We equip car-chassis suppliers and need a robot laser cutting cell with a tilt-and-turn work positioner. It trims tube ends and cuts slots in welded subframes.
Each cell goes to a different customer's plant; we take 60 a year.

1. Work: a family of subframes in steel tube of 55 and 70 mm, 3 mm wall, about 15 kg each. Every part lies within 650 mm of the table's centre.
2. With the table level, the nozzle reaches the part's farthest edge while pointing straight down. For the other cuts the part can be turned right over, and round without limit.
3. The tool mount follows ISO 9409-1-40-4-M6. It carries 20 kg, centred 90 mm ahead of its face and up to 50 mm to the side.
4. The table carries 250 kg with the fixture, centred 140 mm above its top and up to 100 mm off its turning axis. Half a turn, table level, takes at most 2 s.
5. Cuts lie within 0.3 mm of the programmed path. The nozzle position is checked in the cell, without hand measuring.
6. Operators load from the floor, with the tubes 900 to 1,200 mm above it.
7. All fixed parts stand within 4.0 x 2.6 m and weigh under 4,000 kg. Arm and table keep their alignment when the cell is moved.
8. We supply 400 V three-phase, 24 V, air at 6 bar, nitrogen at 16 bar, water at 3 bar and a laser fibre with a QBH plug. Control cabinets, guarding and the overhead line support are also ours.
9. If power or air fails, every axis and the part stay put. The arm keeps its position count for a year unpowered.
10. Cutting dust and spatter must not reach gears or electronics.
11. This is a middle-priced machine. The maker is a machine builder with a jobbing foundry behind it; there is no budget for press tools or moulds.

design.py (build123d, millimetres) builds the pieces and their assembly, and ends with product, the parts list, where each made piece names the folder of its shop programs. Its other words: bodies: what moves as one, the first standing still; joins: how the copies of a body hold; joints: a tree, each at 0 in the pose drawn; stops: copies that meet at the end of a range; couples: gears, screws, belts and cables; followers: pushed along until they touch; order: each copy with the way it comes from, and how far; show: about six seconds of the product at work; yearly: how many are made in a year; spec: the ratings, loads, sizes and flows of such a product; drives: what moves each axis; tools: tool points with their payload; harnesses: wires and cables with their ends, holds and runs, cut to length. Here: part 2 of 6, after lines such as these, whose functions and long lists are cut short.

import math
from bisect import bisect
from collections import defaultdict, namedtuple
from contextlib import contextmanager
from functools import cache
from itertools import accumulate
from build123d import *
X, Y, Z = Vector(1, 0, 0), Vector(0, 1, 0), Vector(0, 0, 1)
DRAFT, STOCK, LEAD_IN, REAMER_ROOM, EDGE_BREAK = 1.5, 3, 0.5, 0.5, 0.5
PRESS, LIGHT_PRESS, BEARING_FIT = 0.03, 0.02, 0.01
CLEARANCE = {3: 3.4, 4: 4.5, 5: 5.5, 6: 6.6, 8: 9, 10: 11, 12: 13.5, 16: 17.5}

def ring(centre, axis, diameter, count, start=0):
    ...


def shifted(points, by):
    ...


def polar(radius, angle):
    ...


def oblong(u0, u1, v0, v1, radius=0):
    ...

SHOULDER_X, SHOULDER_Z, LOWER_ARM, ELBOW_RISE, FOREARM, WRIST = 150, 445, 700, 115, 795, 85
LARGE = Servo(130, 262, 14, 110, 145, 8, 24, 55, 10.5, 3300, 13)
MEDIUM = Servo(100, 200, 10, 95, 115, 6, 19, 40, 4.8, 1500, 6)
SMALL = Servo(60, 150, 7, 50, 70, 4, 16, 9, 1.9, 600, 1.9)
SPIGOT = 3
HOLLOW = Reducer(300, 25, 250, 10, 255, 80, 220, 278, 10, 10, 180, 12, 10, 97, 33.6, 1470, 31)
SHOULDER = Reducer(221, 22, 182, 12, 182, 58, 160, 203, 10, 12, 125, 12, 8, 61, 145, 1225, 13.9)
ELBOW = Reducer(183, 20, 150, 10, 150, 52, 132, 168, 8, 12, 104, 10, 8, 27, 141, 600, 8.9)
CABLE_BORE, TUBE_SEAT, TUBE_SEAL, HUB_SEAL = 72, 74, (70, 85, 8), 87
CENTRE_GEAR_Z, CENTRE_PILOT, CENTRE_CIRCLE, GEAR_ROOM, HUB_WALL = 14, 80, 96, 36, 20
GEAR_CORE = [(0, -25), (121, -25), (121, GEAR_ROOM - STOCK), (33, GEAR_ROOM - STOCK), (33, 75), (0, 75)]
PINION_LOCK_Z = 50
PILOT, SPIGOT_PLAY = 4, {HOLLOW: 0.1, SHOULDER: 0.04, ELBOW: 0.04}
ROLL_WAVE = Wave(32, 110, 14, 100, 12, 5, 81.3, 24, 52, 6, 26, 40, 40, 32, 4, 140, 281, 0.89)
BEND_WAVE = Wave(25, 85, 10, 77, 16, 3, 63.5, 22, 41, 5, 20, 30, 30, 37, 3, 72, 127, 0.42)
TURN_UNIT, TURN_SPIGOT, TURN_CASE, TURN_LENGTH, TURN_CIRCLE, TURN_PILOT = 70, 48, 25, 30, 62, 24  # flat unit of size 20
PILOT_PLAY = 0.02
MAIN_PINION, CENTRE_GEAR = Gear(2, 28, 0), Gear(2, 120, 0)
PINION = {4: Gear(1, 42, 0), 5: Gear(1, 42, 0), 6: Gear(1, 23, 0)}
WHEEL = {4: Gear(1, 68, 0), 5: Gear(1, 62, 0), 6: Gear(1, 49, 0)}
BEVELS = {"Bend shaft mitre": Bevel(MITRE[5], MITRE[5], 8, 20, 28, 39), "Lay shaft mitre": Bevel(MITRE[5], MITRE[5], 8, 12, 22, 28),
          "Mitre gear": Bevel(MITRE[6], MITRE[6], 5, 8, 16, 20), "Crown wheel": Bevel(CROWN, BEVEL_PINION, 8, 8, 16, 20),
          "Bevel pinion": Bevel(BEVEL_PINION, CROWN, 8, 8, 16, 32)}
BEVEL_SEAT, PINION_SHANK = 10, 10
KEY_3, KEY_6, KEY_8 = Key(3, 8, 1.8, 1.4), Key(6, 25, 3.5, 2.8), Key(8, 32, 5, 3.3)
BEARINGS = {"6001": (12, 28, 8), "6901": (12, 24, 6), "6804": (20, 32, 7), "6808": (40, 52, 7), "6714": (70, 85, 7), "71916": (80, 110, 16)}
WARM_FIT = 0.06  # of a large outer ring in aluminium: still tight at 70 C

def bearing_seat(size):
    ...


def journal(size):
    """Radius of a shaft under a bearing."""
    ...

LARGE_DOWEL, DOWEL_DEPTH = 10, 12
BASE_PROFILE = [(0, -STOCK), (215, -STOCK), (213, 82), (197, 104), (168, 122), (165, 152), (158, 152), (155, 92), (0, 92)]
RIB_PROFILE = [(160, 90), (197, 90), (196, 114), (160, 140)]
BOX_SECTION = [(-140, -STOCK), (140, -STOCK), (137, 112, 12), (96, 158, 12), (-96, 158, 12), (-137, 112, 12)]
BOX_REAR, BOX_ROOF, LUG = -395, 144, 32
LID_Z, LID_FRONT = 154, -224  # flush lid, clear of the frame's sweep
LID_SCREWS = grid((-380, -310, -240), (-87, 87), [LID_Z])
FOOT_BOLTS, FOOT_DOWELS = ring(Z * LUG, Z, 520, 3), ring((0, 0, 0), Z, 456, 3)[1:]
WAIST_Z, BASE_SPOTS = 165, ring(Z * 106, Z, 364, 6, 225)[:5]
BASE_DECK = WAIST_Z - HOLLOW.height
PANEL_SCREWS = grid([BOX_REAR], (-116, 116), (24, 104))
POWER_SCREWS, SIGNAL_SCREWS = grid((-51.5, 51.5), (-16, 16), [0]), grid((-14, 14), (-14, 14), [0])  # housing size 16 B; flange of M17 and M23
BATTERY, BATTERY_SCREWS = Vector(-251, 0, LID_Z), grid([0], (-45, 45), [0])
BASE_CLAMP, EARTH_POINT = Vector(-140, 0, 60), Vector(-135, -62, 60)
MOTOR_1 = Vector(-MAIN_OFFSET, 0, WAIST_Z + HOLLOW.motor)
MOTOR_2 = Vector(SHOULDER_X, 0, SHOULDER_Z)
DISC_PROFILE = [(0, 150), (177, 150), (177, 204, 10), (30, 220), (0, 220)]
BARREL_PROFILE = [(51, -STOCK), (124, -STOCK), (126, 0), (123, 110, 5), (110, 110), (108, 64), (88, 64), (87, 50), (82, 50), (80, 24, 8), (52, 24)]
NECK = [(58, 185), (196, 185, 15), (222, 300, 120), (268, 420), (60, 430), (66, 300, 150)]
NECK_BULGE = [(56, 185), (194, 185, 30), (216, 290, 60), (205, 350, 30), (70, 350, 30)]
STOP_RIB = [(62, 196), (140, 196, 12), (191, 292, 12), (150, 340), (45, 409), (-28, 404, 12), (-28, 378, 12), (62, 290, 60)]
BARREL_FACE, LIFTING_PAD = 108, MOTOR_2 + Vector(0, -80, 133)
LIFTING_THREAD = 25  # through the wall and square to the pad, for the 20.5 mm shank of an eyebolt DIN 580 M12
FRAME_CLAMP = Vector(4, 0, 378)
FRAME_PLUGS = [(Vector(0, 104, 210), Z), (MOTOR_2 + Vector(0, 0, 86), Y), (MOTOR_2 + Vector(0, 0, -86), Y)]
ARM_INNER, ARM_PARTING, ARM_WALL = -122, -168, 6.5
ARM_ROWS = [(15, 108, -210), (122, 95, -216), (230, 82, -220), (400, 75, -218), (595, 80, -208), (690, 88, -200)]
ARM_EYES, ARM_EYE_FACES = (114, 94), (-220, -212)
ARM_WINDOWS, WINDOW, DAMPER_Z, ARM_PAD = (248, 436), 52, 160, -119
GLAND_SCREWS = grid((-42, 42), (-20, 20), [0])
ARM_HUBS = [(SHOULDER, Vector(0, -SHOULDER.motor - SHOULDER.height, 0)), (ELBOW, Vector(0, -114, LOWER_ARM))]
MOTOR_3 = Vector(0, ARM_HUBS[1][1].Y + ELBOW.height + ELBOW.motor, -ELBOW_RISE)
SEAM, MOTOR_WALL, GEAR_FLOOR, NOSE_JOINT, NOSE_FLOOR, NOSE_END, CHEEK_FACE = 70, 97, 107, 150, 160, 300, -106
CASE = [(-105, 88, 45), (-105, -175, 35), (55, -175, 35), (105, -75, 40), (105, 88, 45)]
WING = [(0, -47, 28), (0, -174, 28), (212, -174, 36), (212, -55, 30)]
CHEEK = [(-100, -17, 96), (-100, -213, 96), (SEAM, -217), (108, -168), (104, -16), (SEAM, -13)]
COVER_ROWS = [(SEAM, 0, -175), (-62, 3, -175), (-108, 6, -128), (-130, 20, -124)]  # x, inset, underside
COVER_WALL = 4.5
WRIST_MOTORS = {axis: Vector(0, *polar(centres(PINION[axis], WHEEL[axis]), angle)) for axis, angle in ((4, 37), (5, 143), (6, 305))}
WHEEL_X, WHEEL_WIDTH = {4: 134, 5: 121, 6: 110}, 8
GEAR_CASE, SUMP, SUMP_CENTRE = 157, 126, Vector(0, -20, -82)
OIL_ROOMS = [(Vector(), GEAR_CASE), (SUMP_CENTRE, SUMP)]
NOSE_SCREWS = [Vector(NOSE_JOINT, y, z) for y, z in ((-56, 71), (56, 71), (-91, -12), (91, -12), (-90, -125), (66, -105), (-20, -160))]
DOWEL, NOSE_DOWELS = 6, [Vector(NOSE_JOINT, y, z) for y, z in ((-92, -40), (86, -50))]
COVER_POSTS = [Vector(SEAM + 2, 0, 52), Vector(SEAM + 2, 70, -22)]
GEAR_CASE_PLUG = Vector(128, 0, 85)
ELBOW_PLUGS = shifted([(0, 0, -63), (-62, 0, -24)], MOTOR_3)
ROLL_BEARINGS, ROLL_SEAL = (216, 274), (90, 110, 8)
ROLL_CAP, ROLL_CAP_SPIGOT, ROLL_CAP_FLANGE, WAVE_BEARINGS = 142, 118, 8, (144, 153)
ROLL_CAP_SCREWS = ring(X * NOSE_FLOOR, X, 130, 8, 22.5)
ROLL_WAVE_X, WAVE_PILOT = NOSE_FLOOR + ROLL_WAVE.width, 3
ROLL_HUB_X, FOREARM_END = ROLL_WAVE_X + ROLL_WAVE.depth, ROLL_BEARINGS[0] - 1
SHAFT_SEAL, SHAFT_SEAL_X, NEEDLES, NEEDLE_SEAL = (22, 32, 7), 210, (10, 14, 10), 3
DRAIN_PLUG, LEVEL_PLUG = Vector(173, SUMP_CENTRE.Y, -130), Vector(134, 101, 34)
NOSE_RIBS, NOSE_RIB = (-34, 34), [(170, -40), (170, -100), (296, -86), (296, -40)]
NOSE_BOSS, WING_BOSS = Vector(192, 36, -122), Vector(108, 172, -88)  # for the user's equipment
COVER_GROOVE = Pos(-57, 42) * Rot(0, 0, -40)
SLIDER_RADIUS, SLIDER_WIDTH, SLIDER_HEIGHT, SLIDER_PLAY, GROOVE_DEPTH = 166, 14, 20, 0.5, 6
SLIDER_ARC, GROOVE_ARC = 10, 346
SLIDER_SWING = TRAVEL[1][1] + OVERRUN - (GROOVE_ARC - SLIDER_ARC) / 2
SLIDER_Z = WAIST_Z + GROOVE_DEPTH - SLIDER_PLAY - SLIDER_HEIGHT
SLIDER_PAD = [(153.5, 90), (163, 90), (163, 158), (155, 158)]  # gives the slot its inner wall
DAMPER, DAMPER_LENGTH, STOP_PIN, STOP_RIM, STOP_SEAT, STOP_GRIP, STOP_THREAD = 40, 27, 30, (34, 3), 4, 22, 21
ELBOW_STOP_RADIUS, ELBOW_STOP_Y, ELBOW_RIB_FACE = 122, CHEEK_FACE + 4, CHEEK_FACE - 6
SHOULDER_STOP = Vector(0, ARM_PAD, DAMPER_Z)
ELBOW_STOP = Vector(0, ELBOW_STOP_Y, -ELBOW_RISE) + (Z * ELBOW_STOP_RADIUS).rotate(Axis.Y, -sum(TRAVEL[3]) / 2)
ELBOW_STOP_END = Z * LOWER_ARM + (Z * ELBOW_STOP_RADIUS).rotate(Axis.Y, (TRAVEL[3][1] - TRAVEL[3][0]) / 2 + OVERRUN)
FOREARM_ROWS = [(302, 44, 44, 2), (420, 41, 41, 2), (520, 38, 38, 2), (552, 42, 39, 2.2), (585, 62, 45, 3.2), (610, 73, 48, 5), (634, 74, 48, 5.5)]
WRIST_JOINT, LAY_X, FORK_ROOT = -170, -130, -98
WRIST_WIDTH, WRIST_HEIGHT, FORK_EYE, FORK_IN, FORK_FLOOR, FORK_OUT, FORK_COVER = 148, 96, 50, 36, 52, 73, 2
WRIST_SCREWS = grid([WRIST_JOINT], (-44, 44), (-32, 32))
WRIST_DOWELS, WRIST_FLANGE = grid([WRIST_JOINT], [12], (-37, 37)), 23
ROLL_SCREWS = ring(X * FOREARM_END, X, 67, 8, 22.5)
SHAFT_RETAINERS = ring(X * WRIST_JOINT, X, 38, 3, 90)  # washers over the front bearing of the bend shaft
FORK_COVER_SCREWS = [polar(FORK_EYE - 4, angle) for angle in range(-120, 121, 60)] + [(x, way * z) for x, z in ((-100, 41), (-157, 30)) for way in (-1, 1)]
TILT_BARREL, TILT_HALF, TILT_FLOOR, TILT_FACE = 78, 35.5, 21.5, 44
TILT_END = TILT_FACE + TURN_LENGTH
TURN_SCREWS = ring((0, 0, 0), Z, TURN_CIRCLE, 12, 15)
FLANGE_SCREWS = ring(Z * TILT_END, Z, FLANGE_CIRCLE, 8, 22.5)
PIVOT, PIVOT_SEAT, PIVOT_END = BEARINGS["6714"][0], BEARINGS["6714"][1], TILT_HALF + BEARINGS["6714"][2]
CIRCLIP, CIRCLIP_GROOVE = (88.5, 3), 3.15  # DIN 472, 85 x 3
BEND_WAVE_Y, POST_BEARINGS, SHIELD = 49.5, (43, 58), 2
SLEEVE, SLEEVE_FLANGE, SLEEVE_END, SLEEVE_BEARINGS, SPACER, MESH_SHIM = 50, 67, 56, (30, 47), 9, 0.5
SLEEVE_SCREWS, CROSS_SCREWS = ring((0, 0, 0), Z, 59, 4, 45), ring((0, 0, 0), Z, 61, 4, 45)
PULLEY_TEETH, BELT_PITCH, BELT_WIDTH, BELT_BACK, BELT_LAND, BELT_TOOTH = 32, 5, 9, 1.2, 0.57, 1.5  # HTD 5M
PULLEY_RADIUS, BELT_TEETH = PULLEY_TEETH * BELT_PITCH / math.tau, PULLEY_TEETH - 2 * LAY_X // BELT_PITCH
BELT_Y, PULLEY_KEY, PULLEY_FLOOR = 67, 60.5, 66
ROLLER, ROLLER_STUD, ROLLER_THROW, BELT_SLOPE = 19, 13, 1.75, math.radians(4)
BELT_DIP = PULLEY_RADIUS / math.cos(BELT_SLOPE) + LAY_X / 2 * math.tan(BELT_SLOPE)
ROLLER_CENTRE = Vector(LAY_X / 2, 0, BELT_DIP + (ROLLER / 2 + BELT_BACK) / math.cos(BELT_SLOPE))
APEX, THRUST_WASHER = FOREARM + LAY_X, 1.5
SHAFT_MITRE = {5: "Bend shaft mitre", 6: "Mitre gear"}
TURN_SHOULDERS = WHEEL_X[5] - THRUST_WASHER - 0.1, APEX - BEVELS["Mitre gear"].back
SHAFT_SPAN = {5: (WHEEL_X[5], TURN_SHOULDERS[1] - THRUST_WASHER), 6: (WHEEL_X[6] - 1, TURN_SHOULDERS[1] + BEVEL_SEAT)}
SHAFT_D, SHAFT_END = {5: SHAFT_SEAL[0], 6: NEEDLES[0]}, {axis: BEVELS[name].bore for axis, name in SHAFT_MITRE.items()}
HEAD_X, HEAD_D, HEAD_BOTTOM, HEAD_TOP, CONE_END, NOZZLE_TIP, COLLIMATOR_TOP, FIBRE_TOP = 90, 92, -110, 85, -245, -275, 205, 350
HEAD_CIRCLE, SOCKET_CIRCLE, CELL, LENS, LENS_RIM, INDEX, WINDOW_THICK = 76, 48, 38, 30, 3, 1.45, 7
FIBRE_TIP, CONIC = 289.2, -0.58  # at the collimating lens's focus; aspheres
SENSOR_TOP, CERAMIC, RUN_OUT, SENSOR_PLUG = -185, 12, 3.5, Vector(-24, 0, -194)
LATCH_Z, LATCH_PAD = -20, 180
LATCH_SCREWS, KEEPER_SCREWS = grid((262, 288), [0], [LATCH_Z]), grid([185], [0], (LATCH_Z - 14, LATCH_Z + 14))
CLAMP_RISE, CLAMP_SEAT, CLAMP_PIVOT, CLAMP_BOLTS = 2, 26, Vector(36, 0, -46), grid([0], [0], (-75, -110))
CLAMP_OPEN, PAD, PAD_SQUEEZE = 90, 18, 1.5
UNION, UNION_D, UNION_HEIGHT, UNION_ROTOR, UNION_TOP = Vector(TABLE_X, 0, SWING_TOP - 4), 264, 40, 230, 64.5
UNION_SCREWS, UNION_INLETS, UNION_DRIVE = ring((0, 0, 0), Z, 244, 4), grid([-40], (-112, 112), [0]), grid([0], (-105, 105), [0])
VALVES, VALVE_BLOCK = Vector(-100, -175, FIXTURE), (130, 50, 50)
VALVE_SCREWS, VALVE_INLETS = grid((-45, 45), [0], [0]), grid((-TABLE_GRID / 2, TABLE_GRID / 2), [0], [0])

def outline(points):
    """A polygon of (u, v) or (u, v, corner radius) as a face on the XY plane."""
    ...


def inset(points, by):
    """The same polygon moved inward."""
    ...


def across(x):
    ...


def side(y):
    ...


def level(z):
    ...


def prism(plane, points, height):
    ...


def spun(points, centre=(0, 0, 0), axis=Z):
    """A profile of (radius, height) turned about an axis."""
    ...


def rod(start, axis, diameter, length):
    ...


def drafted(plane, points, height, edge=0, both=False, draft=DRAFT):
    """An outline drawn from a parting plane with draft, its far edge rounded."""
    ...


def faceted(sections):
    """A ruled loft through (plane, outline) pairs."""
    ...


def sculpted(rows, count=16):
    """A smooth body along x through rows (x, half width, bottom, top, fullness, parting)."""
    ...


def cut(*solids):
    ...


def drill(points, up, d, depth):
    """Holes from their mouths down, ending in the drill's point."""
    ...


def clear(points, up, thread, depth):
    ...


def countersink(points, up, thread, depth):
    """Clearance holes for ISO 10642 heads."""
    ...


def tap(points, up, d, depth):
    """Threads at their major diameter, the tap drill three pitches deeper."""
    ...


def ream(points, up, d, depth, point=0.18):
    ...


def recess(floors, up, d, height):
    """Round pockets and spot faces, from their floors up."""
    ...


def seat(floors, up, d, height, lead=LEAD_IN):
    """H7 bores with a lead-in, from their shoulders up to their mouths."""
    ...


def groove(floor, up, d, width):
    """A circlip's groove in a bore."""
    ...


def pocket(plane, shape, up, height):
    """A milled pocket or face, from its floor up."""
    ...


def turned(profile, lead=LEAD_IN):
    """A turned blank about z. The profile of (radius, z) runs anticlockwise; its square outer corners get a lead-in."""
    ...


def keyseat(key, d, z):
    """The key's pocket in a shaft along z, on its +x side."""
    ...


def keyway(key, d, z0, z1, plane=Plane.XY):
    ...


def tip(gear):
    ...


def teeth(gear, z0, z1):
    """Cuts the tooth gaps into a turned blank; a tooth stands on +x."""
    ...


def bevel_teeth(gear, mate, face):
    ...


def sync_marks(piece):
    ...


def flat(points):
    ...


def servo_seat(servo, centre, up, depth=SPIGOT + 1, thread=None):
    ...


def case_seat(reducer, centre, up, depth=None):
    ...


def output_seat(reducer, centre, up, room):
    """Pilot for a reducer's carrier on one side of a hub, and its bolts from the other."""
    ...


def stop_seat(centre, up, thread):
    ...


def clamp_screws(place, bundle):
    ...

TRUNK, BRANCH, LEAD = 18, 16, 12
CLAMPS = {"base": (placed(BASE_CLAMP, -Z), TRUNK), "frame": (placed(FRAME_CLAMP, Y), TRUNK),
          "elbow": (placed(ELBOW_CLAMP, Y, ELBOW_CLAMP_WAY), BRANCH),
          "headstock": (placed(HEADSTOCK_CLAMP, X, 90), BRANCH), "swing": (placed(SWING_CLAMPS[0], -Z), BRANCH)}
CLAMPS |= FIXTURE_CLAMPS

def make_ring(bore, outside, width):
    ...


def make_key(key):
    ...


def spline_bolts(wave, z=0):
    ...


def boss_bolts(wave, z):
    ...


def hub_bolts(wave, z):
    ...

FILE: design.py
def make_flexspline(wave):
    """The cup, with the clamp ring on its boss."""
    r, boss, floor, rim = wave.cup / 2, wave.boss / 2, -wave.depth, wave.width - 1
    with BuildPart() as cup:
        add(spun([(wave.bore / 2, floor), (boss, floor), (boss, floor + 1), (r, floor + 1, 2), (r, rim), (r - 0.8, rim), (r - 0.8, floor + 1.8, 1.2),
                  (boss, floor + 1.8), (boss, floor + wave.boss_thick), (wave.bore / 2, floor + wave.boss_thick)]))
        cut(*[rod(p, Z, CLEARANCE[6], wave.boss_thick) for p in boss_bolts(wave, floor)])
    return cup.part


def make_wave_generator(wave):
    r, hub, top = wave.cup / 2 - 0.9, wave.hub / 2, wave.width
    bore, hole = ([(hub, top - WAVE_PILOT), (12, top - WAVE_PILOT), (12, 1)], CLEARANCE[wave.hub_bolt]) if wave is ROLL_WAVE else ([(hub, 1)], wave.hub_bolt)
    with BuildPart() as generator:
        add(spun([(r, 1), (r, top - 1), (22, top - 1), (22, top), (hub, top)] + bore))
        cut(*[rod(p, Z, hole, top) for p in hub_bolts(wave, 0)])
    return generator.part


def make_turn_case():
    """Circular spline and outer race of the crossed roller bearing, sealed at both ends; z runs from the wrist centre."""
    spigot, front = (TURN_SPIGOT - PILOT_PLAY) / 2, TILT_FACE + TURN_CASE
    with BuildPart() as case:
        add(spun([(6.05, TILT_FACE - SPIGOT), (spigot, TILT_FACE - SPIGOT), (spigot, TILT_FACE), (TURN_UNIT / 2, TILT_FACE), (TURN_UNIT / 2, front),
                  (25.05, front), (25.05, front - 2), (28.05, front - 5), (25.05, front - 8), (25.05, TILT_FACE + 5), (6.05, TILT_FACE + 5)]))
        cut(*[rod(p + Z * TILT_FACE, Z, CLEARANCE[3], TURN_CASE) for p in TURN_SCREWS])
    return case.part


def make_turn_output():
    front = TILT_FACE + TURN_CASE
    with BuildPart() as output:
        add(spun([(0, front - 11), (25, front - 11), (25, front - 8), (28, front - 5), (25, front - 2), (25, TILT_END), (TURN_PILOT / 2, TILT_END),
                  (TURN_PILOT / 2, TILT_END - 4), (0, TILT_END - 4)]))
        cut(*[rod(p, -Z, 4, 8) for p in FLANGE_SCREWS])
    return output.part


def make_turn_input():
    pinion = BEVELS["Bevel pinion"]
    r, disc = (pinion.bore + LIGHT_PRESS) / 2, TILT_FACE + 5.1
    with BuildPart() as shaft:
        add(spun([(0, pinion.back - BEVEL_SEAT), (r, pinion.back - BEVEL_SEAT), (r, pinion.back), (6, pinion.back), (6, disc), (24.5, disc), (24.5, disc + 8.8), (0, disc + 8.8)]))
        add(Pos(pinion.bore / 2 - KEY_3.in_shaft, 0, pinion.back - BEVEL_SEAT / 2) * make_key(KEY_3))
    return shaft.part


@cache
def make_bevel_gear(bevel):
    """From a hardened and lapped set; its thrust presses its hub onto the shoulder behind it."""
    cut_teeth, toe, heel = bevel_teeth(bevel.gear, bevel.mate, bevel.face)
    with BuildPart() as gear:
        add(spun([(bevel.bore / 2, toe[1]), toe, heel, (heel[0] - 2, heel[1] + 2), (bevel.hub / 2, heel[1] + 2), (bevel.hub / 2, bevel.back), (bevel.bore / 2, bevel.back)]))
        add(cut_teeth)
        keyway(KEY_3, bevel.bore, 0, bevel.back)
    return gear.part


def pulley_rim():
    """A groove lies on +x."""
    with BuildSketch(level(BELT_Y)) as rim:
        Circle(PULLEY_RADIUS - BELT_LAND)
        with PolarLocations(PULLEY_RADIUS - 2 * BELT_LAND, PULLEY_TEETH):
            Circle(BELT_TOOTH + 0.15, mode=Mode.SUBTRACT)
    return rim.sketch


@cache
def make_pulley():
    rim, nose = pulley_rim(), SLEEVE_BEARINGS[1] + BEARINGS["6001"][2]
    with BuildPart() as pulley:
        extrude(rim, BELT_WIDTH / 2 + 0.2, both=True)
        add([rod(Z * (BELT_Y + way * (BELT_WIDTH / 2 + 0.2)), Z * way, 55, 0.8) for way in (-1, 1)])
        add(rod(Z * nose, Z, 17, BELT_Y - nose))
        cut(rod(Z * nose, Z, BEARINGS["6001"][0], 20), rod(Z * PULLEY_FLOOR, Z, 17, 10))
        keyway(KEY_3, BEARINGS["6001"][0], nose, PULLEY_FLOOR)
    return pulley.part


def make_wave_pulley():
    rim, half = pulley_rim(), BELT_WIDTH / 2 + 0.5
    with BuildPart() as pulley:
        extrude(rim, half, both=True)
        cut(rod(Z * (BELT_Y - half), Z, BEND_WAVE.hub, 2.5), rod(Z * (BELT_Y - half), Z, 17, 2 * half))
        countersink(hub_bolts(BEND_WAVE, BELT_Y + half), Z, 3, 2 * half)
    return pulley.part


def make_belt():
    """Round the pulleys at the wrist centre and on the lay shaft, its upper run pressed in by the roller."""
    r = PULLEY_RADIUS
    crest = r / math.cos(BELT_SLOPE) + r * math.tan(BELT_SLOPE)
    line = [(LAY_X - r, -r, r), (r, -r, r), (r, crest, r), (LAY_X / 2, BELT_DIP, ROLLER / 2 + BELT_BACK), (LAY_X - r, crest, r)]
    cord = outline(line).outer_wire()
    spots = [(cord.param_at_point((LAY_X / 2, -r, 0)) + k / BELT_TEETH) % 1 for k in range(BELT_TEETH)]
    with BuildPart() as belt:
        with BuildSketch():
            add(outline(inset(line, -BELT_BACK)))
            add(outline(inset(line, BELT_LAND)), mode=Mode.SUBTRACT)
            with Locations(*[cord @ t + Z.cross(cord % t) * 2 * BELT_LAND for t in spots]):
                Circle(BELT_TOOTH)
        extrude(amount=BELT_WIDTH / 2, both=True)
    return belt.part


def make_roller_stud():
    """Eccentric: turned about its screw until the belt is taut, then clamped."""
    with BuildPart() as stud:
        with BuildSketch():
            RegularPolygon(7, 6, major_radius=False)
        extrude(amount=BELT_Y - FORK_FLOOR - 5.1)
        add(rod((0, 0, 0), Z, ROLLER_STUD, BELT_Y - FORK_FLOOR + 5))
        cut(rod(X * ROLLER_THROW, Z, CLEARANCE[4], 30), rod((ROLLER_THROW, 0, 13), Z, 7.5, 10))
    return stud.part


def make_circlip():
    outside, thick = CIRCLIP
    with BuildPart() as clip:
        with BuildSketch():
            Circle(outside / 2)
            Circle(outside / 2 - 7, mode=Mode.SUBTRACT)
            with Locations((outside / 2, 0)):
                Rectangle(24, 22, mode=Mode.SUBTRACT)
            with Locations(*[polar(outside / 2 - 4.2, angle) for angle in (-21, 21)]):
                Circle(1.5, mode=Mode.SUBTRACT)
        extrude(amount=thick)
    return clip.part


def make_damper():
    return make_ring(STOP_PIN, DAMPER, DAMPER_LENGTH)


@cache
def make_gland():
    """Split strain relief bush; its groove snaps into a 4 mm plate."""
    with BuildPart() as gland:
        add(spun([(BRANCH / 2 + 2, -3), (15, -3), (16.5, 0), (16, 0), (16, 4), (20, 4), (20, 8), (13, 13), (BRANCH / 2 + 2, 13), (BRANCH / 2, 10), (BRANCH / 2, 0)]))
    return gland.part


@cache
def make_power_socket():
    with BuildPart() as socket:
        with BuildSketch():
            RectangleRounded(113, 43, 4)
            with Locations(*flat(POWER_SCREWS)):
                Circle(CLEARANCE[4] / 2, mode=Mode.SUBTRACT)
        extrude(amount=5)
        add(prism(level(-14), oblong(-41, 41, -17, 17, 3), 42))
        cut(prism(level(12), oblong(-38, 38, -14, 14, 2), 16))
    return socket.part


def make_round_socket(d, coding=0):
    """Its key stands at the angle of its coding, so that no other plug goes in."""
    with BuildPart() as socket:
        with BuildSketch():
            RectangleRounded(38, 38, 4)
            with Locations(*flat(SIGNAL_SCREWS)):
                Circle(CLEARANCE[4] / 2, mode=Mode.SUBTRACT)
        extrude(amount=5)
        add(rod(Z * -16, Z, d, 38))
        cut(rod(Z * 10, Z, d - 4, 12))
        with Locations((0, 0, 16)), PolarLocations(d / 2 - 2, 1, 90 + coding):
            Box(2.5, 2, 12)
    return socket.part


def make_battery():
    with BuildPart() as battery:
        with BuildSketch():
            RectangleRounded(32, 102, 4)
            with Locations(*flat(BATTERY_SCREWS)):
                Circle(CLEARANCE[3] / 2, mode=Mode.SUBTRACT)
        extrude(amount=2)
        add(prism(level(2), oblong(-16, 16, -36, 36, 4), 18))
    return battery.part


@cache
def make_lens(focal):
    """Plano-convex asphere, standing on its flat face."""
    r, curve = LENS / 2 - 0.05, (INDEX - 1) * focal
    sags = [(u, u * u / (curve + math.sqrt(curve ** 2 - (1 + CONIC) * u * u))) for u in (r * k / 8 for k in range(9))]
    face = [(u, LENS_RIM + sags[-1][1] - sag) for u, sag in sags]
    with BuildPart() as lens:
        with BuildSketch(Plane.XZ):
            with BuildLine():
                Polyline(face[0], (0, 0), (r, 0), face[-1])
                Spline(face, tangents=[(1, 0), (math.sqrt(curve ** 2 - (1 + CONIC) * r * r), -r)])
            make_face()
        revolve(axis=Axis.Z)
    return lens.part


def make_height_sensor():
    """Measures the capacitance from nozzle to work; the controller trims the path by it."""
    end = CONE_END + CERAMIC
    with BuildPart() as sensor:
        add(spun([(5, end), (11.5, end), (15, CONE_END + 45), (21, SENSOR_TOP), (8, SENSOR_TOP), (8, SENSOR_TOP + 12), (5, SENSOR_TOP + 12)]))
        add(rod(SENSOR_PLUG, X, 10, 12))
    return sensor.part


def make_ceramic():
    """Insulates the nozzle; a pin inside leads from it to the sensor."""
    with BuildPart() as ceramic:
        add(spun([(6, CONE_END), (10, CONE_END), (11.5, CONE_END + CERAMIC), (6, CONE_END + CERAMIC)]))
        cut(rod(Z * CONE_END, Z, 12.1, RUN_OUT))  # centres the nozzle and clears its thread's run-out
    return ceramic.part


def make_centring_screw():
    """ISO 4026 M4 x 10."""
    with BuildPart() as screw:
        add(rod((0, 0, 0), -Z, 4, 10))
        with BuildSketch():
            RegularPolygon(1, 6, major_radius=False)
        extrude(amount=-2.5, mode=Mode.SUBTRACT)
    return screw.part


def make_fibre_socket():
    """QBH receiver with the fibre's plug locked in it."""
    top = FIBRE_TOP - COLLIMATOR_TOP
    with BuildPart() as socket:
        add(spun([(0, FIBRE_TIP - COLLIMATOR_TOP), (3, FIBRE_TIP - COLLIMATOR_TOP), (15, -5.4), (CELL / 2 - 0.05, -5.4), (CELL / 2 - 0.05, 0),
                  (29, 0), (29, 5), (19, 5), (19, 70), (14, 75),
                  (14, 95), (10, 98), (10, top - 8), (5, top), (0, top)]))
        cut(*[rod(p, Z, CLEARANCE[4], 5) for p in ring((0, 0, 0), Z, SOCKET_CIRCLE, 4, 45)])
    return socket.part


@cache
def make_fitting(stud, hose):
    with BuildPart() as fitting:
        add(spun([(stud / 4, -6), (stud / 2, -6), (stud / 2, 0), (hose - 1, 0), (hose - 1, 18), (hose / 2, 18), (hose / 2, 4), (stud / 4, 4)]))
    return fitting.part


@cache
def make_latch():
    """Over-centre latch: body on the hood, loop round the keeper. z stands off the wall. Shut and in one piece"""
    with BuildPart() as latch:
        with BuildSketch():
            with Locations((278, 0)):
                RectangleRounded(62, 120, 8)
        extrude(amount=8)
        with Locations((278, -48, 14), (278, 48, 14)):
            Box(56, 20, 14)
        add(prism(level(4), [(160, -42, 40), (255, -42), (255, -32), (170, -32, 30), (170, 32, 30), (255, 32), (255, 42), (160, 42, 40)], 8))
        cut(*[rod((p.X, 0, 0), Z, CLEARANCE[5], 8) for p in LATCH_SCREWS])
    return latch.part


@cache
def make_keeper():
    with BuildPart() as keeper:
        add(prism(Plane.XY, [(170, -31, 30), (215, -31, 4), (215, 31, 4), (170, 31, 30)], 8))
        cut(*[rod((p.X, p.Z - LATCH_Z, 0), Z, CLEARANCE[5], 8) for p in KEEPER_SCREWS])
    return keeper.part


@cache
def make_power_clamp():
    """Head and cylinder of a pneumatic toggle clamp: x stands off its tower, the seat of its shut lever is z = 0."""
    with BuildPart() as clamp:
        add(prism(side(27), [(0, -16), (0, -130), (52, -130), (66, -100, 10), (66, -16, 30)], 54))
        add(prism(level(-232), oblong(4, 50, -30, 30, 16), 102))
        cut(*[rod(p, X, CLEARANCE[8], 70) for p in CLAMP_BOLTS], *[rod(p + X * 18, X, 15, 60) for p in CLAMP_BOLTS])
        cut(rod(CLAMP_PIVOT - Y * 27, Y, 16.1, 54))
    return clamp.part


@cache
def make_clamp_lever():
    with BuildPart() as lever:
        add(prism(side(35), oblong(0, 52, -16, 0), 70))
        add([prism(side(y), [(14, -16), (20, -60, 14), (52, -60, 14), (52, -16)], 7.9) for y in (35, -27.1)])
        add(rod(CLAMP_PIVOT - Y * 30, Y, 16, 60))
        cut(*[rod((x, 0, 0), -Z, 8, 16) for x in (14, 38)])
    return lever.part


@cache
def make_clamp_pad():
    """Rubber pad on a threaded stem, set to the work and locked by its nut."""
    with BuildPart() as pad:
        add(spun([(0, -12), (4, -12), (4, 6.5), (12.5, 6.5), (12.5, PAD, 2), (0, PAD)]))
        with BuildSketch():
            RegularPolygon(6.5, 6, major_radius=False)
        extrude(amount=6.5)
    return pad.part


@cache
def make_pin_cylinder():
    with BuildPart() as cylinder:
        add(prism(Plane.XY, oblong(-24, 24, -18, 18, 6), 150))
        add(prism(level(150), oblong(-30, 30, -22, 22, 4), 14))
        add(rod((0, 0, 0), -Z, 12, 14))
        with Locations((0, -18, 75), (0, 18, 75)):
            Box(8, 6, 130, mode=Mode.SUBTRACT)
    return cylinder.part


def union_joint(play):
    """The face on which the rotary union's halves turn, from below."""
    return [(100 + play, 6), (100 + play, 16), (104 + play, 20), (100 + play, 24), (100 + play, UNION_HEIGHT)]


def make_union_stator():
    with BuildPart() as stator:
        add(spun(union_joint(0.1) + [(UNION_D / 2, UNION_HEIGHT), (UNION_D / 2, 0), (100.1, 0)]))
        cut(*[rod(p, Z, CLEARANCE[6], UNION_HEIGHT) for p in UNION_SCREWS], *[rod(p + Z * 20, Z, 11, UNION_HEIGHT) for p in UNION_SCREWS])
    return stator.part


def make_union_rotor():
    """Runs in the stator's own bearing, carried round by two screw heads under the table hub."""
    with BuildPart() as rotor:
        add(spun(union_joint(0) + [(100, UNION_HEIGHT + 1), (UNION_ROTOR / 2, UNION_HEIGHT + 1), (UNION_ROTOR / 2, UNION_TOP), (81, UNION_TOP), (81, 6)]))
        cut(*[rod(p + Z * UNION_TOP, -Z, 10.4, 6) for p in UNION_DRIVE])
    return rotor.part


def make_valve_terminal():
    length, width, height = VALVE_BLOCK
    with BuildPart() as terminal:
        with BuildSketch():
            RectangleRounded(length, width, 4)
            with Locations(*flat(VALVE_SCREWS)):
                Circle(CLEARANCE[5] / 2, mode=Mode.SUBTRACT)
        extrude(amount=height)
        with Locations(Z * height), GridLocations(14, 1, 6, 1):
            Box(1, width, 6, mode=Mode.SUBTRACT)
    return terminal.part


@cache
def make_barrel(d, length):
    """Threaded barrel with a collar: a light barrier head, a sensor socket or an air coupling."""
    with BuildPart() as barrel:
        add(spun([(0, -length), (d / 2, -length), (d / 2, 0), (d / 2 + 2, 0), (d / 2 + 2, 3), (d / 2, 3), (d / 2, d - 4), (0, d - 4)]))
    return barrel.part


# ================================================================ arm castings
def slider_track(arc, play=0):
    """An arc with round ends behind axis 1; play widens it."""
    half = arc / 2 - math.degrees(play / SLIDER_RADIUS)
    path = Edge.make_three_point_arc(*(polar(SLIDER_RADIUS, 180 + angle) for angle in (-half, 0, half)))
    with BuildSketch() as track:
        SlotArc(path, SLIDER_WIDTH + 2 * play)
    return track.sketch.face()


@cache
def base_skin():
    with BuildPart() as skin:
        add(prism(across(BOX_REAR - 12), BOX_SECTION, 285))
        add(drafted(level(-STOCK), oblong(BOX_REAR - 5, 0, -200, 200), 200, draft=1), mode=Mode.INTERSECT)
        cut(rod(Z * 90, Z, 322, 80))
        add(spun(BASE_PROFILE))
        add(spun(SLIDER_PAD) & drafted(level(80), oblong(-200, 0, -80, 80), 80))
        rib = drafted(level(80), oblong(150, 205, -6, 6), 70) & spun(RIB_PROFILE)
        add([rib.rotate(Axis.Z, angle) for angle in range(-120, 121, 30)])
        lug = drafted(level(-STOCK), [(190, -62), (296, -34, 30), (296, 34, 30), (190, 62)], LUG + 2 * STOCK, 4)
        add([lug.rotate(Axis.Z, angle) for angle in (0, 120, 240)])
    return skin.part


@cache
def base_room():
    with BuildPart() as room:
        add(spun([(122, 40), (202, 40), (201, 76, 10), (126, 76, 10)]))
        cut(prism(level(30), oblong(-220, -100, -220, 220), 60))
        add(spun([(0, -20), (204, -20), (203, 57, 10), (31, 57), (31, 100), (0, 100)]))
        add(prism(across(BOX_REAR + 12), [(-129, -20), (129, -20), (127, 108, 8), (92, BOX_ROOF, 8), (-92, BOX_ROOF, 8), (-127, 108, 8)], 205))
        add(prism(across(-185), oblong(-129, 129, -20, 56), 60))
        add(prism(across(BOX_REAR - 20), oblong(-98, 98, 26, 126, 10), 40))
    return room.part


@cache
def make_base():
    with BuildPart() as base:
        add(base_skin())
        cut(base_room())
        pocket(Plane.XY, oblong(-430, 330, -300, 300), -Z, 10)
        recess([Z * (BASE_DECK + PILOT)], Z, HOLLOW.flange + 6, 6)
        output_seat(HOLLOW, Z * BASE_DECK, Z, 12)
        seat([Z * (BASE_DECK + 1)], -Z, TUBE_SEAT, HUB_WALL + 1)
        recess(BASE_SPOTS, Z, 16, 28)
        recess(FOOT_BOLTS, Z, 40, 6)
        clear(FOOT_BOLTS, Z, 16, LUG)
        ream(FOOT_DOWELS, -Z, LARGE_DOWEL, DOWEL_DEPTH + 1)
        for way in (-1, 1):
            pocket(level(80 - way), oblong(BOX_REAR - 40, BOX_REAR, -170, 170, 11), Z * way, 90)
        tap(PANEL_SCREWS, -X, 6, 14)
        pocket(level(LID_Z), oblong(BOX_REAR - 40, LID_FRONT + 0.5, -130, 130), Z, 8)
        pocket(level(BOX_ROOF - 2), oblong(BOX_REAR + 15, LID_FRONT - 6, -78, 78, 8.5), Z, LID_Z - BOX_ROOF + 2)
        tap(LID_SCREWS, Z, 4, 12)
        recess([EARTH_POINT - X * 14], -Z, 60, 5)
        tap([EARTH_POINT], -Z, 5, 12)
        recess([BASE_CLAMP], -Z, 56, 6)
        tap(clamp_screws(*CLAMPS["base"]), -Z, 5, 10)
        pocket(level(SLIDER_Z), slider_track(SLIDER_ARC + 2 * SLIDER_SWING, SLIDER_PLAY), Z, WAIST_Z - SLIDER_Z)
        sync_marks("Base")
    return base.part


@cache
def frame_skin():
    x, half = MOTOR_1.X, LARGE.side / 2 + 4
    with BuildPart() as skin:
        add(spun(DISC_PROFILE))
        add(prism(level(150), [(x - half - 2, 0), (x - half, -half, 22), (x + half, -half, 22), (x + half + 2, 0), (x + half, half, 22), (x - half, half, 22)], 130))
        add(drafted(Plane.XZ, oblong(-300, 300, WAIST_Z - 5, MOTOR_1.Z + 4), 200, both=True, draft=1), mode=Mode.INTERSECT)
        add(drafted(Plane.XZ, NECK, 80, 12))
        add(drafted(Plane.XZ, STOP_RIB, 106, 6))
        add(drafted(Plane.XZ, STOP_RIB, -STOCK))
        add(drafted(Plane.XZ, NECK_BULGE, -42, 26))
        cut(spun([(0, -STOCK), (118, -STOCK), (116, 120), (0, 120)], MOTOR_2, -Y))
        add(spun(BARREL_PROFILE, MOTOR_2, -Y))
        add(drafted(Plane.XZ, oblong(SHOULDER_X - 34, SHOULDER_X + 34, SHOULDER_Z + 112, LIFTING_PAD.Z + 2), 102, 2))
    return skin.part


@cache
def frame_room():
    """Gear room, and over it in the neck the air room of the oil bath"""
    with BuildPart() as room:
        add(spun(GEAR_CORE, Z * WAIST_Z))
        add(rod((MOTOR_1.X, 0, WAIST_Z + 14), Z, 60, 100))
        add(prism(level(190), oblong(80, 112, -42, 22, 12), 40))
        add(prism(side(26), [(78, 218, 10), (180, 218, 15), (198, 305, 15), (82, 305, 15)], 90))
    return room.part


def main_gear_room(centre, up, motor):
    """Seat of a hollow reducer, with the rooms of its centre gear, tube seal and pinion, and the motor's seat behind."""
    case_seat(HOLLOW, centre, up, GEAR_ROOM)
    seat([centre - up * (GEAR_ROOM + TUBE_SEAL[2])], up, TUBE_SEAL[1], TUBE_SEAL[2])
    recess([centre - up * 60], up, CABLE_BORE + 2, 20)
    servo_seat(LARGE, motor, -up)
    recess([motor + up * (HOLLOW.motor - 10)], -up, 2 * tip(MAIN_PINION) + 6, HOLLOW.motor - 10)


@cache
def make_frame():
    case = MOTOR_2 - Y * SHOULDER.motor
    with BuildPart() as frame:
        add(frame_skin())
        cut(frame_room())
        pocket(level(WAIST_Z), oblong(-250, 210, -210, 210), -Z, 12)
        recess([MOTOR_1], Z, 196, 8)
        main_gear_room(Z * WAIST_Z, -Z, MOTOR_1)
        pocket(level(WAIST_Z + GROOVE_DEPTH), slider_track(GROOVE_ARC, SLIDER_PLAY), -Z, GROOVE_DEPTH)
        recess([MOTOR_2 - Y * BARREL_FACE], -Y, 280, 5)
        recess([case], -Y, SHOULDER.flange + 3, 50)
        case_seat(SHOULDER, case, -Y)
        recess([MOTOR_2], Y, 216, 45)
        servo_seat(LARGE, MOTOR_2, Y, 26)
        recess([FRAME_CLAMP], Y, 56, 6)
        recess([FRAME_CLAMP - Z * 32], Y, 40, 6)  # leaves no edge under the cables
        tap(clamp_screws(*CLAMPS["frame"]), Y, 5, 10)
        recess([FRAME_PLUGS[0][0]], Z, 24, 8)
        for point, up in FRAME_PLUGS:
            tap([point], up, 10, 13)
        drill([point for point, up in FRAME_PLUGS[1:]], Y, 8, 50)
        tap([LIFTING_PAD], Z.rotate(Axis.X, DRAFT), 12, LIFTING_THREAD)
        sync_marks("Frame")
    return frame.part


ARM_PLANE = Plane((0, 0, 0), x_dir=Z, z_dir=Y)

@cache
def lower_arm_skin():
    rows = [(z, half, outer, ARM_INNER, 4.5, ARM_PARTING) for z, half, outer in ARM_ROWS]
    with BuildPart() as skin:
        add(ARM_PLANE * sculpted(rows))
        for (unit, centre), radius, outer in zip(ARM_HUBS, ARM_EYES, ARM_EYE_FACES):
            inner, face = ARM_INNER + 2 - ARM_PARTING, centre.Y + PILOT + STOCK - ARM_PARTING
            middle = Vector(0, ARM_PARTING, centre.Z)
            add(spun([(0, outer - ARM_PARTING), (radius - 2, outer - ARM_PARTING, 14), (radius, 0), (radius - 2, inner, 8),
                      (unit.carrier / 2 + 14, inner), (unit.carrier / 2 + 12, face), (0, face)], middle, Y))
        add(drafted(side(ARM_PARTING), oblong(-16, 16, -4 - ARM_EYES[0], -100), 24, both=True))  # gate pad
        add(drafted(side(ARM_PARTING + 30), oblong(-58, 58, DAMPER_Z - 28, ARM_WINDOWS[0] + 38, 14), ARM_PARTING + 30 - ARM_PAD - STOCK))
        add(drafted(side(ARM_PARTING + 30), oblong(-56, 56, ARM_WINDOWS[1] - 38, ARM_WINDOWS[1] + 38, 14), ARM_PARTING + 30 - ARM_PAD - STOCK))
        half, z = ELBOW_STOP_END.X - DAMPER / 2, ELBOW_STOP_END.Z
        add(drafted(side(ARM_PARTING + 30), oblong(-half, half, z - 20, z + 30, 8), ARM_PARTING + 30 - ELBOW_RIB_FACE, 2))  # stop rib of axis 3
    return skin.part


@cache
def lower_arm_room():
    rows = [(z, half - ARM_WALL, outer + ARM_WALL, ARM_INNER - ARM_WALL - 2.5, 4.5, ARM_PARTING) for z, half, outer in ARM_ROWS[1:-1]]
    with BuildPart() as room:
        add(ARM_PLANE * sculpted(rows, 10))
        cut(spun([(0, -STOP_SEAT - STOP_THREAD), (20, -STOP_SEAT - STOP_THREAD, 4), (26, 0), (0, 0)], SHOULDER_STOP, Y))  # boss behind the stop pin
        add([spun([(0, 0), (WINDOW / 2 + 1, 0), (WINDOW / 2 - 1, 70), (0, 70)], (0, ARM_PARTING + 10, z), Y) for z in ARM_WINDOWS])
        for unit, centre in ARM_HUBS:
            well = unit.out_circle / 2 + 15
            add(spun([(0, 0), (well, 0), (well + 2, 100), (0, 100)], centre - Y * (HUB_WALL + STOCK), -Y))
    return room.part


@cache
def make_lower_arm():
    with BuildPart() as arm:
        add(lower_arm_skin())
        cut(lower_arm_room())
        for unit, centre in ARM_HUBS:
            recess([centre + Y * PILOT], Y, unit.carrier + 50, 6)
            output_seat(unit, centre, Y, 6)
        pocket(side(ARM_PAD), oblong(-80, 80, DAMPER_Z - 42, ARM_WINDOWS[1] + 60), Y, 6)
        for z in ARM_WINDOWS:
            tap([(p.X, ARM_PAD, z + p.Y) for p in GLAND_SCREWS], Y, 6, 8)
        stop_seat(SHOULDER_STOP, Y, STOP_THREAD + 4)
        pocket(side(ARM_PARTING - 25), oblong(-40, 40, -150, -1 - ARM_EYES[0], 11), Y, 50)
        sync_marks("Lower arm")
    return arm.part


def cheek(grow=0):
    return prism(side(MOTOR_3.Y + 8 + grow), inset(CHEEK, -grow), MOTOR_3.Y - CHEEK_FACE + 16 + 2 * grow)


@cache
def housing_skin():
    with BuildPart() as skin:
        add(cheek())
        add(drafted(across(SEAM), oblong(CHEEK_FACE - 6, MOTOR_3.Y + 6, -300, 100), 200, both=True, draft=1), mode=Mode.INTERSECT)
        add(drafted(across(SEAM), CASE, NOSE_JOINT + STOCK - SEAM))
        add(drafted(across(SEAM), WING, 30, 24))
        add(spun([(0, -20), (14, -20), (13, STOCK), (0, STOCK)], WING_BOSS, X))
    return skin.part


@cache
def housing_room():
    with BuildPart() as room:
        add([rod(centre + X * (GEAR_FLOOR + STOCK), X, d - 2 * STOCK, 60) for centre, d in OIL_ROOMS])
        add(spun([(0, -15), (44, -15), (44, 18), (71, 18), (71, 30), (89, 30), (89, 90), (0, 90)], MOTOR_3, -Y))
    return room.part


@cache
def make_elbow_housing():
    case = MOTOR_3 - Y * ELBOW.motor
    with BuildPart() as housing:
        add(housing_skin())
        cut(housing_room())
        pocket(across(NOSE_JOINT), oblong(-130, 130, -200, 115), X, 6)
        for centre, d in OIL_ROOMS:
            recess([centre + X * GEAR_FLOOR], X, d, NOSE_JOINT - GEAR_FLOOR)
        tap(NOSE_SCREWS, X, 6, 16)
        ream(NOSE_DOWELS, X, DOWEL, 8)
        pocket(side(CHEEK_FACE), oblong(-125, 135, -240, 10), -Y, 12)
        recess([case], -Y, ELBOW.flange + 3, 45)
        case_seat(ELBOW, case, -Y)
        recess([ELBOW_STOP], -Y, DAMPER + 4, ELBOW_STOP_Y - CHEEK_FACE)
        stop_seat(ELBOW_STOP, -Y, STOP_THREAD)
        pocket(side(MOTOR_3.Y), oblong(-125, 53, -240, 10, 11), Y, 8)
        servo_seat(MEDIUM, MOTOR_3, Y, 16, 10)
        tap(clamp_screws(*CLAMPS["elbow"]), Y, 5, 8)
        tap(ELBOW_PLUGS, Y, 10, 13)
        for axis, motor in WRIST_MOTORS.items():
            half = SMALL.side / 2 + 2
            pocket(across(MOTOR_WALL), oblong(motor.Y - half, motor.Y + half, motor.Z - half, motor.Z + half, 9), -X, MOTOR_WALL - SEAM)
            servo_seat(SMALL, motor + X * MOTOR_WALL, -X, thread=6)
            recess([motor + X * (GEAR_FLOOR + 1)], -X, 2 * tip(PINION[axis]) + 2, 8)
        recess(COVER_POSTS, -X, 16, 2)
        tap(COVER_POSTS, -X, 6, 14)
        recess([GEAR_CASE_PLUG], Z, 20, 5)
        tap([GEAR_CASE_PLUG], Z, 10, 11)
        recess([LEVEL_PLUG], Y, 20, 5)
        tap([LEVEL_PLUG], Y, 10, 29)
        recess([WING_BOSS], X, 30, 5)
        tap([WING_BOSS], X, 8, 18)
        sync_marks("Elbow housing")
    return housing.part


@cache
def nose_skin():
    with BuildPart() as skin:
        add(drafted(across(NOSE_JOINT - STOCK), inset(CASE, 2), 29, 14))
        add(spun([(0, 165), (78, 165), (77, 178), (71, 188, 20), (63, NOSE_END + STOCK), (0, NOSE_END + STOCK)], axis=X))
        for y in NOSE_RIBS:
            add(prism(side(y + 10), NOSE_RIB, 20) & drafted(across(165), oblong(y - 8, y + 8, -120, -20), 140))
        add(spun([(0, -22), (15, -22), (14, STOCK), (0, STOCK)], NOSE_BOSS, X))
    return skin.part


@cache
def nose_room():
    return spun([(0, 130), (74, 130), (74, NOSE_FLOOR - STOCK), (54, NOSE_FLOOR - STOCK), (54, ROLL_BEARINGS[0] - 8), (50, ROLL_BEARINGS[0] - 4), (50, 320), (0, 320)], axis=X)


@cache
def make_roll_housing():
    outside, width = BEARINGS["71916"][1] - WARM_FIT, BEARINGS["71916"][2]
    with BuildPart() as nose:
        add(nose_skin())
        cut(nose_room())
        pocket(across(NOSE_JOINT), oblong(-130, 130, -200, 115), -X, 6)
        recess([X * NOSE_FLOOR], -X, GEAR_CASE - 2, 10)
        recess([X * (ROLL_BEARINGS[0] - 1)], -X, ROLL_WAVE.outside + 4, ROLL_BEARINGS[0] - NOSE_FLOOR)
        seat([X * (NOSE_FLOOR + SPIGOT + 1)], -X, ROLL_CAP_SPIGOT, SPIGOT + 1)
        seat([X * (ROLL_BEARINGS[0] + width)], -X, outside, width + 1)
        tap(ROLL_CAP_SCREWS, -X, 6, 14)
        clear(NOSE_SCREWS, -X, 6, 14)
        ream(NOSE_DOWELS, -X, DOWEL, 9)
        recess([X * NOSE_END], X, 150, 6)
        seat([X * ROLL_BEARINGS[1]], X, outside, NOSE_END - ROLL_BEARINGS[1])
        recess(shifted(NOSE_SCREWS, X * 12), X, 13, 20)
        recess([DRAIN_PLUG], X, 20, 5)
        tap([DRAIN_PLUG], X, 10, 27)
        recess([NOSE_BOSS], X, 30, 5)
        tap([NOSE_BOSS], X, 8, 18)
        sync_marks("Roll housing")
    return nose.part


def cover_section(underside):
    return [(-105, 88, 45), (-105, underside, 30), (212, underside, 34), (212, -55, 28), (105, -46, 12), (105, 88, 45)]


@cache
def cover_skin():
    return faceted([(across(x), inset(cover_section(underside), by)) for x, by, underside in COVER_ROWS])


@cache
def cover_room():
    steps = [(10, COVER_WALL), (2, COVER_WALL), (2, COVER_WALL), (COVER_WALL, 2.5)]  # forward and inward, for an even wall
    rows = [(x + forward, by + inward, z) for (x, by, z), (forward, inward) in zip(COVER_ROWS, steps)]
    way = CLAMPS["elbow"][0]
    with BuildPart() as room:
        add(faceted([(across(x), inset(cover_section(underside), by)) for x, by, underside in rows]))
        add(cheek(1))
        add(way * prism(across(0), oblong(-22, 22, -5, 30, 10), 90))
    return room.part


@cache
def make_rear_cover():
    heads = [Vector(COVER_ROWS[-1][0], p.Y, p.Z) for p in COVER_POSTS]
    with BuildPart() as cover:
        add(cover_skin())
        cut(cover_room())
        recess(shifted(heads, X), -X, 14, 2)
        clear(shifted(heads, X), -X, 6, COVER_WALL)
        pocket(level(83), COVER_GROOVE * outline(oblong(-34, 34, -5.5, 5.5, 5.5)), Z, 5)
    return cover.part


@cache
def forearm_skin():
    with BuildPart() as skin:
        add(sculpted([(x, half, -high, high, power, 0) for x, half, high, power in FOREARM_ROWS], 24))
        add(spun([(0, 150), (43, 150), (43, 285), (48, 287), (48, 304), (42, 312), (0, 312)], axis=X))
        add(drafted(Plane.XY, oblong(FOREARM_END - 4, FOREARM + WRIST_JOINT + 4, -100, 100), 60, both=True), mode=Mode.INTERSECT)
    return skin.part


@cache
def forearm_room():
    return spun([(0, 140), (24, 140), (24, FOREARM_END + 28), (31, FOREARM_END + 43), (31, 420), (29, 585), (12, 606), (12, 650), (0, 650)], axis=X)


def forearm_journal():
    """Turned outline of the two bearing seats and the seal track, as (radius, x)."""
    r, start, shoulder = journal("71916"), FOREARM_END, ROLL_BEARINGS[1] + BEARINGS["71916"][2]
    return [(r - 1, start), (r, start + 1), (r, shoulder), (44, shoulder), (ROLL_SEAL[0] / 2, shoulder + 2), (ROLL_SEAL[0] / 2, 312)]


@cache
def make_forearm():
    front, profile = FOREARM + WRIST_JOINT, forearm_journal()
    with BuildPart() as forearm:
        add(forearm_skin())
        cut(forearm_room())
        pocket(across(front), oblong(-100, 100, -75, 75), X, 8)
        seat([X * (front - 7)], X, bearing_seat("6804"), 7)
        recess([X * (front - 22)], X, 28, 15)
        clear(shifted(WRIST_SCREWS, X * FOREARM), X, 6, WRIST_FLANGE)
        for screw in WRIST_SCREWS:
            out, up = math.copysign(1, screw.Y), math.copysign(1, screw.Z)
            pocket(level(screw.Z - up * 6), oblong(front - 85, front - WRIST_FLANGE, *sorted((screw.Y - out * 11, out * 90)), 5.5), Z * up, 26)
        ream(shifted(WRIST_DOWELS, X * FOREARM), X, DOWEL, 8)
        tap(shifted(SHAFT_RETAINERS, X * FOREARM), X, 4, 9)
        recess([X * FOREARM_END], -X, 110, 8)
        seat([X * (FOREARM_END + PILOT + 1)], -X, 54, PILOT + 1)
        tap(ROLL_SCREWS, -X, 6, 14)
        cut(spun(profile + [(60, profile[-1][1]), (60, profile[0][1])], axis=X))
        sync_marks("Forearm")
    return forearm.part


def fork_side(rear):
    """An arm of the fork, seen along axis 5."""
    return [(rear, -44, 30), (-20, -FORK_EYE), (FORK_EYE, -FORK_EYE, FORK_EYE), (FORK_EYE, FORK_EYE, FORK_EYE), (-20, FORK_EYE), (rear, 44, 30)]


@cache
def wrist_skin():
    half, high = WRIST_WIDTH / 2, WRIST_HEIGHT / 2
    with BuildPart() as skin:
        fork = [(-200, -FORK_OUT - 4), (60, -FORK_OUT - 4), (60, 4 - FORK_IN), (FORK_ROOT + 4, 4 - FORK_IN, 8), (FORK_ROOT + 4, FORK_IN - 4, 8),
                (60, FORK_IN - 4), (60, FORK_OUT + 4), (-200, FORK_OUT + 4)]
        add(drafted(Plane.XY, fork, FORK_EYE + 2, both=True))
        add(prism(side(80), fork_side(WRIST_JOINT - 5), 160), mode=Mode.INTERSECT)
        add(drafted(Plane.XY, [(-200, -half, 20), (-125, -half, 40), (-100, 12 - half, 20), (-100, half - 12, 20), (-125, half, 40), (-200, half, 20)], high, 16, both=True))
        add(drafted(Plane.XY, oblong(WRIST_JOINT - 4, 80, -100, 100), 60, both=True), mode=Mode.INTERSECT)
    return skin.part


def wrist_room():
    return rod(X * (LAY_X + 22), -X, 46, 90)


@cache
def make_wrist_fork():
    belt_room = SLEEVE_FLANGE / 2 + 1
    with BuildPart() as fork:
        add(wrist_skin())
        cut(wrist_room())
        pocket(across(WRIST_JOINT), oblong(-100, 100, -75, 75), -X, 8)
        recess([X * (LAY_X + 27)], -X, 54, LAY_X + 27 - WRIST_JOINT)
        tap(WRIST_SCREWS, -X, 6, 14)
        ream(WRIST_DOWELS, -X, DOWEL, 9)
        for way in (-1, 1):
            out, floor = Y * way, Y * way * FORK_FLOOR
            pocket(side(way * FORK_OUT), oblong(-200, 75, -75, 75), out, 8)
            recess([floor + ROLLER_CENTRE + X * ROLLER_THROW], out, 24, FORK_OUT - FORK_FLOOR)
            pocket(side(floor.Y), oblong(LAY_X - belt_room, belt_room, -belt_room, belt_room, belt_room), out, FORK_OUT - FORK_FLOOR)
            seat([X * LAY_X + out * 10], out, SLEEVE, FORK_FLOOR - 10)
            tap([(LAY_X + p.X, floor.Y, p.Y) for p in SLEEVE_SCREWS] + [floor + ROLLER_CENTRE + X * ROLLER_THROW], out, 4, 9)
            tap([(x, way * FORK_OUT, z) for x, z in FORK_COVER_SCREWS], out, 3, 7)
            pocket(level(-way), oblong(FORK_ROOT, 75, -FORK_IN, FORK_IN, 11), Z * way, FORK_EYE + 2)
        recess([Y * (6 - FORK_IN)], -Y, PIVOT + 0.6, FORK_OUT - FORK_IN + 6)
        seat([Y * -BEND_WAVE_Y], -Y, BEND_WAVE.outside, FORK_OUT - BEND_WAVE_Y)
        tap([(p.X, -BEND_WAVE_Y, p.Y) for p in spline_bolts(BEND_WAVE)], -Y, BEND_WAVE.bolt, 8)
        seat([Y * (FORK_IN - 6)], Y, PIVOT_SEAT, FORK_OUT - FORK_IN + 6)
        groove(Y * (PIVOT_END + 1 + CIRCLIP[1] - CIRCLIP_GROOVE), Y, CIRCLIP[0], CIRCLIP_GROOVE)
        recess([Y * -(PIVOT_END + 0.5)], Y, PIVOT_SEAT - 4, PIVOT_END - FORK_IN + 6.5)
        seat([Y * -PIVOT_END], Y, bearing_seat("6714"), PIVOT_END - FORK_IN + 6, lead=0)  # bored in line, through the other arm
        sync_marks("Wrist fork")
    return fork.part


@cache
def tilt_skin():
    with BuildPart() as skin:
        add(rod(Y * -45, Y, TILT_BARREL, 90))
        add(rod((0, 0, 0), X, TURN_UNIT, 60))
        add(drafted(Plane.XY, oblong(-50, TILT_FACE + STOCK, -TILT_HALF - STOCK, TILT_HALF + STOCK), 45, both=True), mode=Mode.INTERSECT)
    return skin.part


@cache
def make_tilt_housing():
    with BuildPart() as tilt:
        add(tilt_skin())
        for way in (-1, 1):
            recess([Y * way * TILT_HALF], Y * way, 100, 6)
            seat([Y * way * TILT_FLOOR], Y * way, PIVOT, TILT_HALF - TILT_FLOOR)
        tap([(p.X, -TILT_FLOOR, p.Y) for p in boss_bolts(BEND_WAVE, 0)], -Y, 6, 11)
        recess([Y * 3], Y, 52, TILT_FLOOR - 3)
        tap([(p.X, TILT_FLOOR, p.Y) for p in CROSS_SCREWS], Y, 4, 11)
        recess([X * TILT_FACE], X, 90, 6)
        seat([X * (TILT_FACE - SPIGOT - 1)], X, TURN_SPIGOT, SPIGOT + 1)
        recess([X * 15], X, 28, TILT_FACE - 15)
        tap([(TILT_FACE, p.X, p.Y) for p in TURN_SCREWS], X, 3, 6)
        sync_marks("Tilt housing")
    return tilt.part


# ================================================================ gears and shafts
@cache
def make_centre_gear():
    with BuildPart() as gear:
        turned([(CENTRE_PILOT / 2, 0), (tip(CENTRE_GEAR), 0), (tip(CENTRE_GEAR), 16), (105, 16), (105, 10), (CENTRE_PILOT / 2, 10)])
        clear(ring(Z * 10, Z, CENTRE_CIRCLE, 6), Z, 6, 10)
        teeth(CENTRE_GEAR, 0, 16)
    return gear.part


@cache
def make_main_pinion():
    with BuildPart() as pinion:
        turned([(LARGE.shaft / 2, 0), (tip(MAIN_PINION), 0), (tip(MAIN_PINION), 18), (21, 18), (21, 68), (LARGE.shaft / 2, 68)])
        keyway(KEY_8, LARGE.shaft, 0, 68)
        tap([(-21, 0, PINION_LOCK_Z)], -X, 6, 12)
        teeth(MAIN_PINION, 0, 18)
    return pinion.part


@cache
def make_wrist_pinion(axis):
    """Shank pinion, pressed into the hollow shaft of a wrist motor up to its shoulder; z = 0 is that shaft's end."""
    start, rim, neck, shank = MOTOR_WALL + SMALL.reach + 0.5 - WHEEL_X[axis], tip(PINION[axis]), SMALL.shaft / 2, (PINION_SHANK + LIGHT_PRESS) / 2
    end = start - WHEEL_WIDTH - 1
    with BuildPart() as pinion:
        turned([(0, end), (rim, end), (rim, start), (neck, start), (neck, 0), (shank, 0), (shank, 19), (0, 19)], 0.3)
        teeth(PINION[axis], end, start)
    return pinion.part


def make_shaft_wheel(axis):
    """Keyed, its bore ground tight; its hub bears on the bearing or shoulder before it."""
    r, rim = (SHAFT_END[axis] - BEARING_FIT) / 2, tip(WHEEL[axis])
    hub, length = (12.5, WHEEL_X[4] - WHEEL_X[5]) if axis == 5 else (8, TURN_SHOULDERS[0] - WHEEL_X[6])
    with BuildPart() as wheel:
        turned([(r, 0), (rim, 0), (rim, WHEEL_WIDTH), (hub, WHEEL_WIDTH), (hub, length), (r, length)], 0.3)
        keyway(KEY_3, SHAFT_END[axis], 0, length)
        teeth(WHEEL[axis], 0, WHEEL_WIDTH)
    return wheel.part


def make_roll_gear():
    """Its hollow hub carries the wave generator of axis 4, and the rear bearing of the bend shaft."""
    start, rim, r, seat_r, end = WHEEL_X[4], tip(WHEEL[4]), journal("6808"), BEARINGS["6804"][1] / 2, NOSE_FLOOR + WAVE_PILOT
    with BuildPart() as gear:
        turned([(seat_r, start), (rim, start), (rim, start + WHEEL_WIDTH), (22, start + WHEEL_WIDTH), (22, WAVE_BEARINGS[0]), (r, WAVE_BEARINGS[0]),
                (r, end), (12, end), (12, start + 8), (seat_r, start + 8)], 0.3)
        tap(hub_bolts(ROLL_WAVE, end), Z, 4, 8)
        teeth(WHEEL[4], start, start + WHEEL_WIDTH)
    return gear.part


def endways(points):
    """Points about axis 4, in a piece that is turned about z."""
    return [Vector(p.Y, p.Z, p.X) for p in points]


def make_roll_cap():
    """Centres the circular spline of axis 4 and the bearings of its wave generator in the roll housing."""
    (rear, front), seat_r, spigot = WAVE_BEARINGS, bearing_seat("6808") / 2, (ROLL_CAP_SPIGOT - PILOT_PLAY) / 2
    back, rib, lip = NOSE_FLOOR - ROLL_CAP_FLANGE, rear + BEARINGS["6808"][2], NOSE_FLOOR + SPIGOT
    with BuildPart() as cap:
        turned([(seat_r, rear), (31, rear), (31, back), (ROLL_CAP / 2, back), (ROLL_CAP / 2, NOSE_FLOOR), (spigot, NOSE_FLOOR), (spigot, lip),
                (ROLL_WAVE.outside / 2, lip), (ROLL_WAVE.outside / 2, NOSE_FLOOR), (seat_r, NOSE_FLOOR), (seat_r, front), (24.5, front), (24.5, rib), (seat_r, rib)])
        clear(endways(ROLL_CAP_SCREWS), Z, 6, ROLL_CAP_FLANGE)
        tap(spline_bolts(ROLL_WAVE, NOSE_FLOOR), Z, ROLL_WAVE.bolt, ROLL_CAP_FLANGE + 2)
        drill(ring(Z * NOSE_FLOOR, Z, 74, 4, 45), Z, 8, ROLL_CAP_FLANGE + 1)  # oil ways
    return cap.part


def make_roll_hub():
    """Joins the flexspline to the forearm, clamps the roll bearings through their shim, and shuts the oil out of the forearm."""
    pilot, spigot, seal = (ROLL_WAVE.bore - PILOT_PLAY) / 2, 26.98, SHAFT_SEAL[1] / 2
    heads = endways(shifted(ROLL_SCREWS, X * -8))
    with BuildPart() as hub:
        turned([(11.5, ROLL_HUB_X - SPIGOT), (pilot, ROLL_HUB_X - SPIGOT), (pilot, ROLL_HUB_X), (44.5, ROLL_HUB_X), (44.5, FOREARM_END), (spigot, FOREARM_END),
                (spigot, FOREARM_END + PILOT), (seal, FOREARM_END + PILOT), (seal, SHAFT_SEAL_X), (11.5, SHAFT_SEAL_X)], 0.3)
        recess(heads, -Z, 11, heads[0].Z - ROLL_HUB_X)
        clear(heads, -Z, 6, 8)
        tap(boss_bolts(ROLL_WAVE, ROLL_HUB_X), -Z, 6, 12)
    return hub.part


def shaft_keys(axis):
    return SHAFT_SPAN[axis][0] + 5.5, APEX - BEVELS[SHAFT_MITRE[axis]].back + BEVEL_SEAT / 2


def make_bend_shaft():
    (start, end), r, body = SHAFT_SPAN[5], journal("6804"), SHAFT_D[5] / 2
    rear, front = WHEEL_X[4] + BEARINGS["6804"][2], FOREARM + WRIST_JOINT - BEARINGS["6804"][2]
    with BuildPart() as shaft:
        turned([(6, start), (r, start), (r, rear), (body, rear), (body, front), (r, front), (r, end), (6, end)], 0.35)
        for z, way in ((start, -Z), (end, Z)):
            ream([Z * z], way, NEEDLES[1], NEEDLES[2] + NEEDLE_SEAL, point=0.3)
        for z in shaft_keys(5):
            keyseat(KEY_3, SHAFT_END[5], z)
    return shaft.part
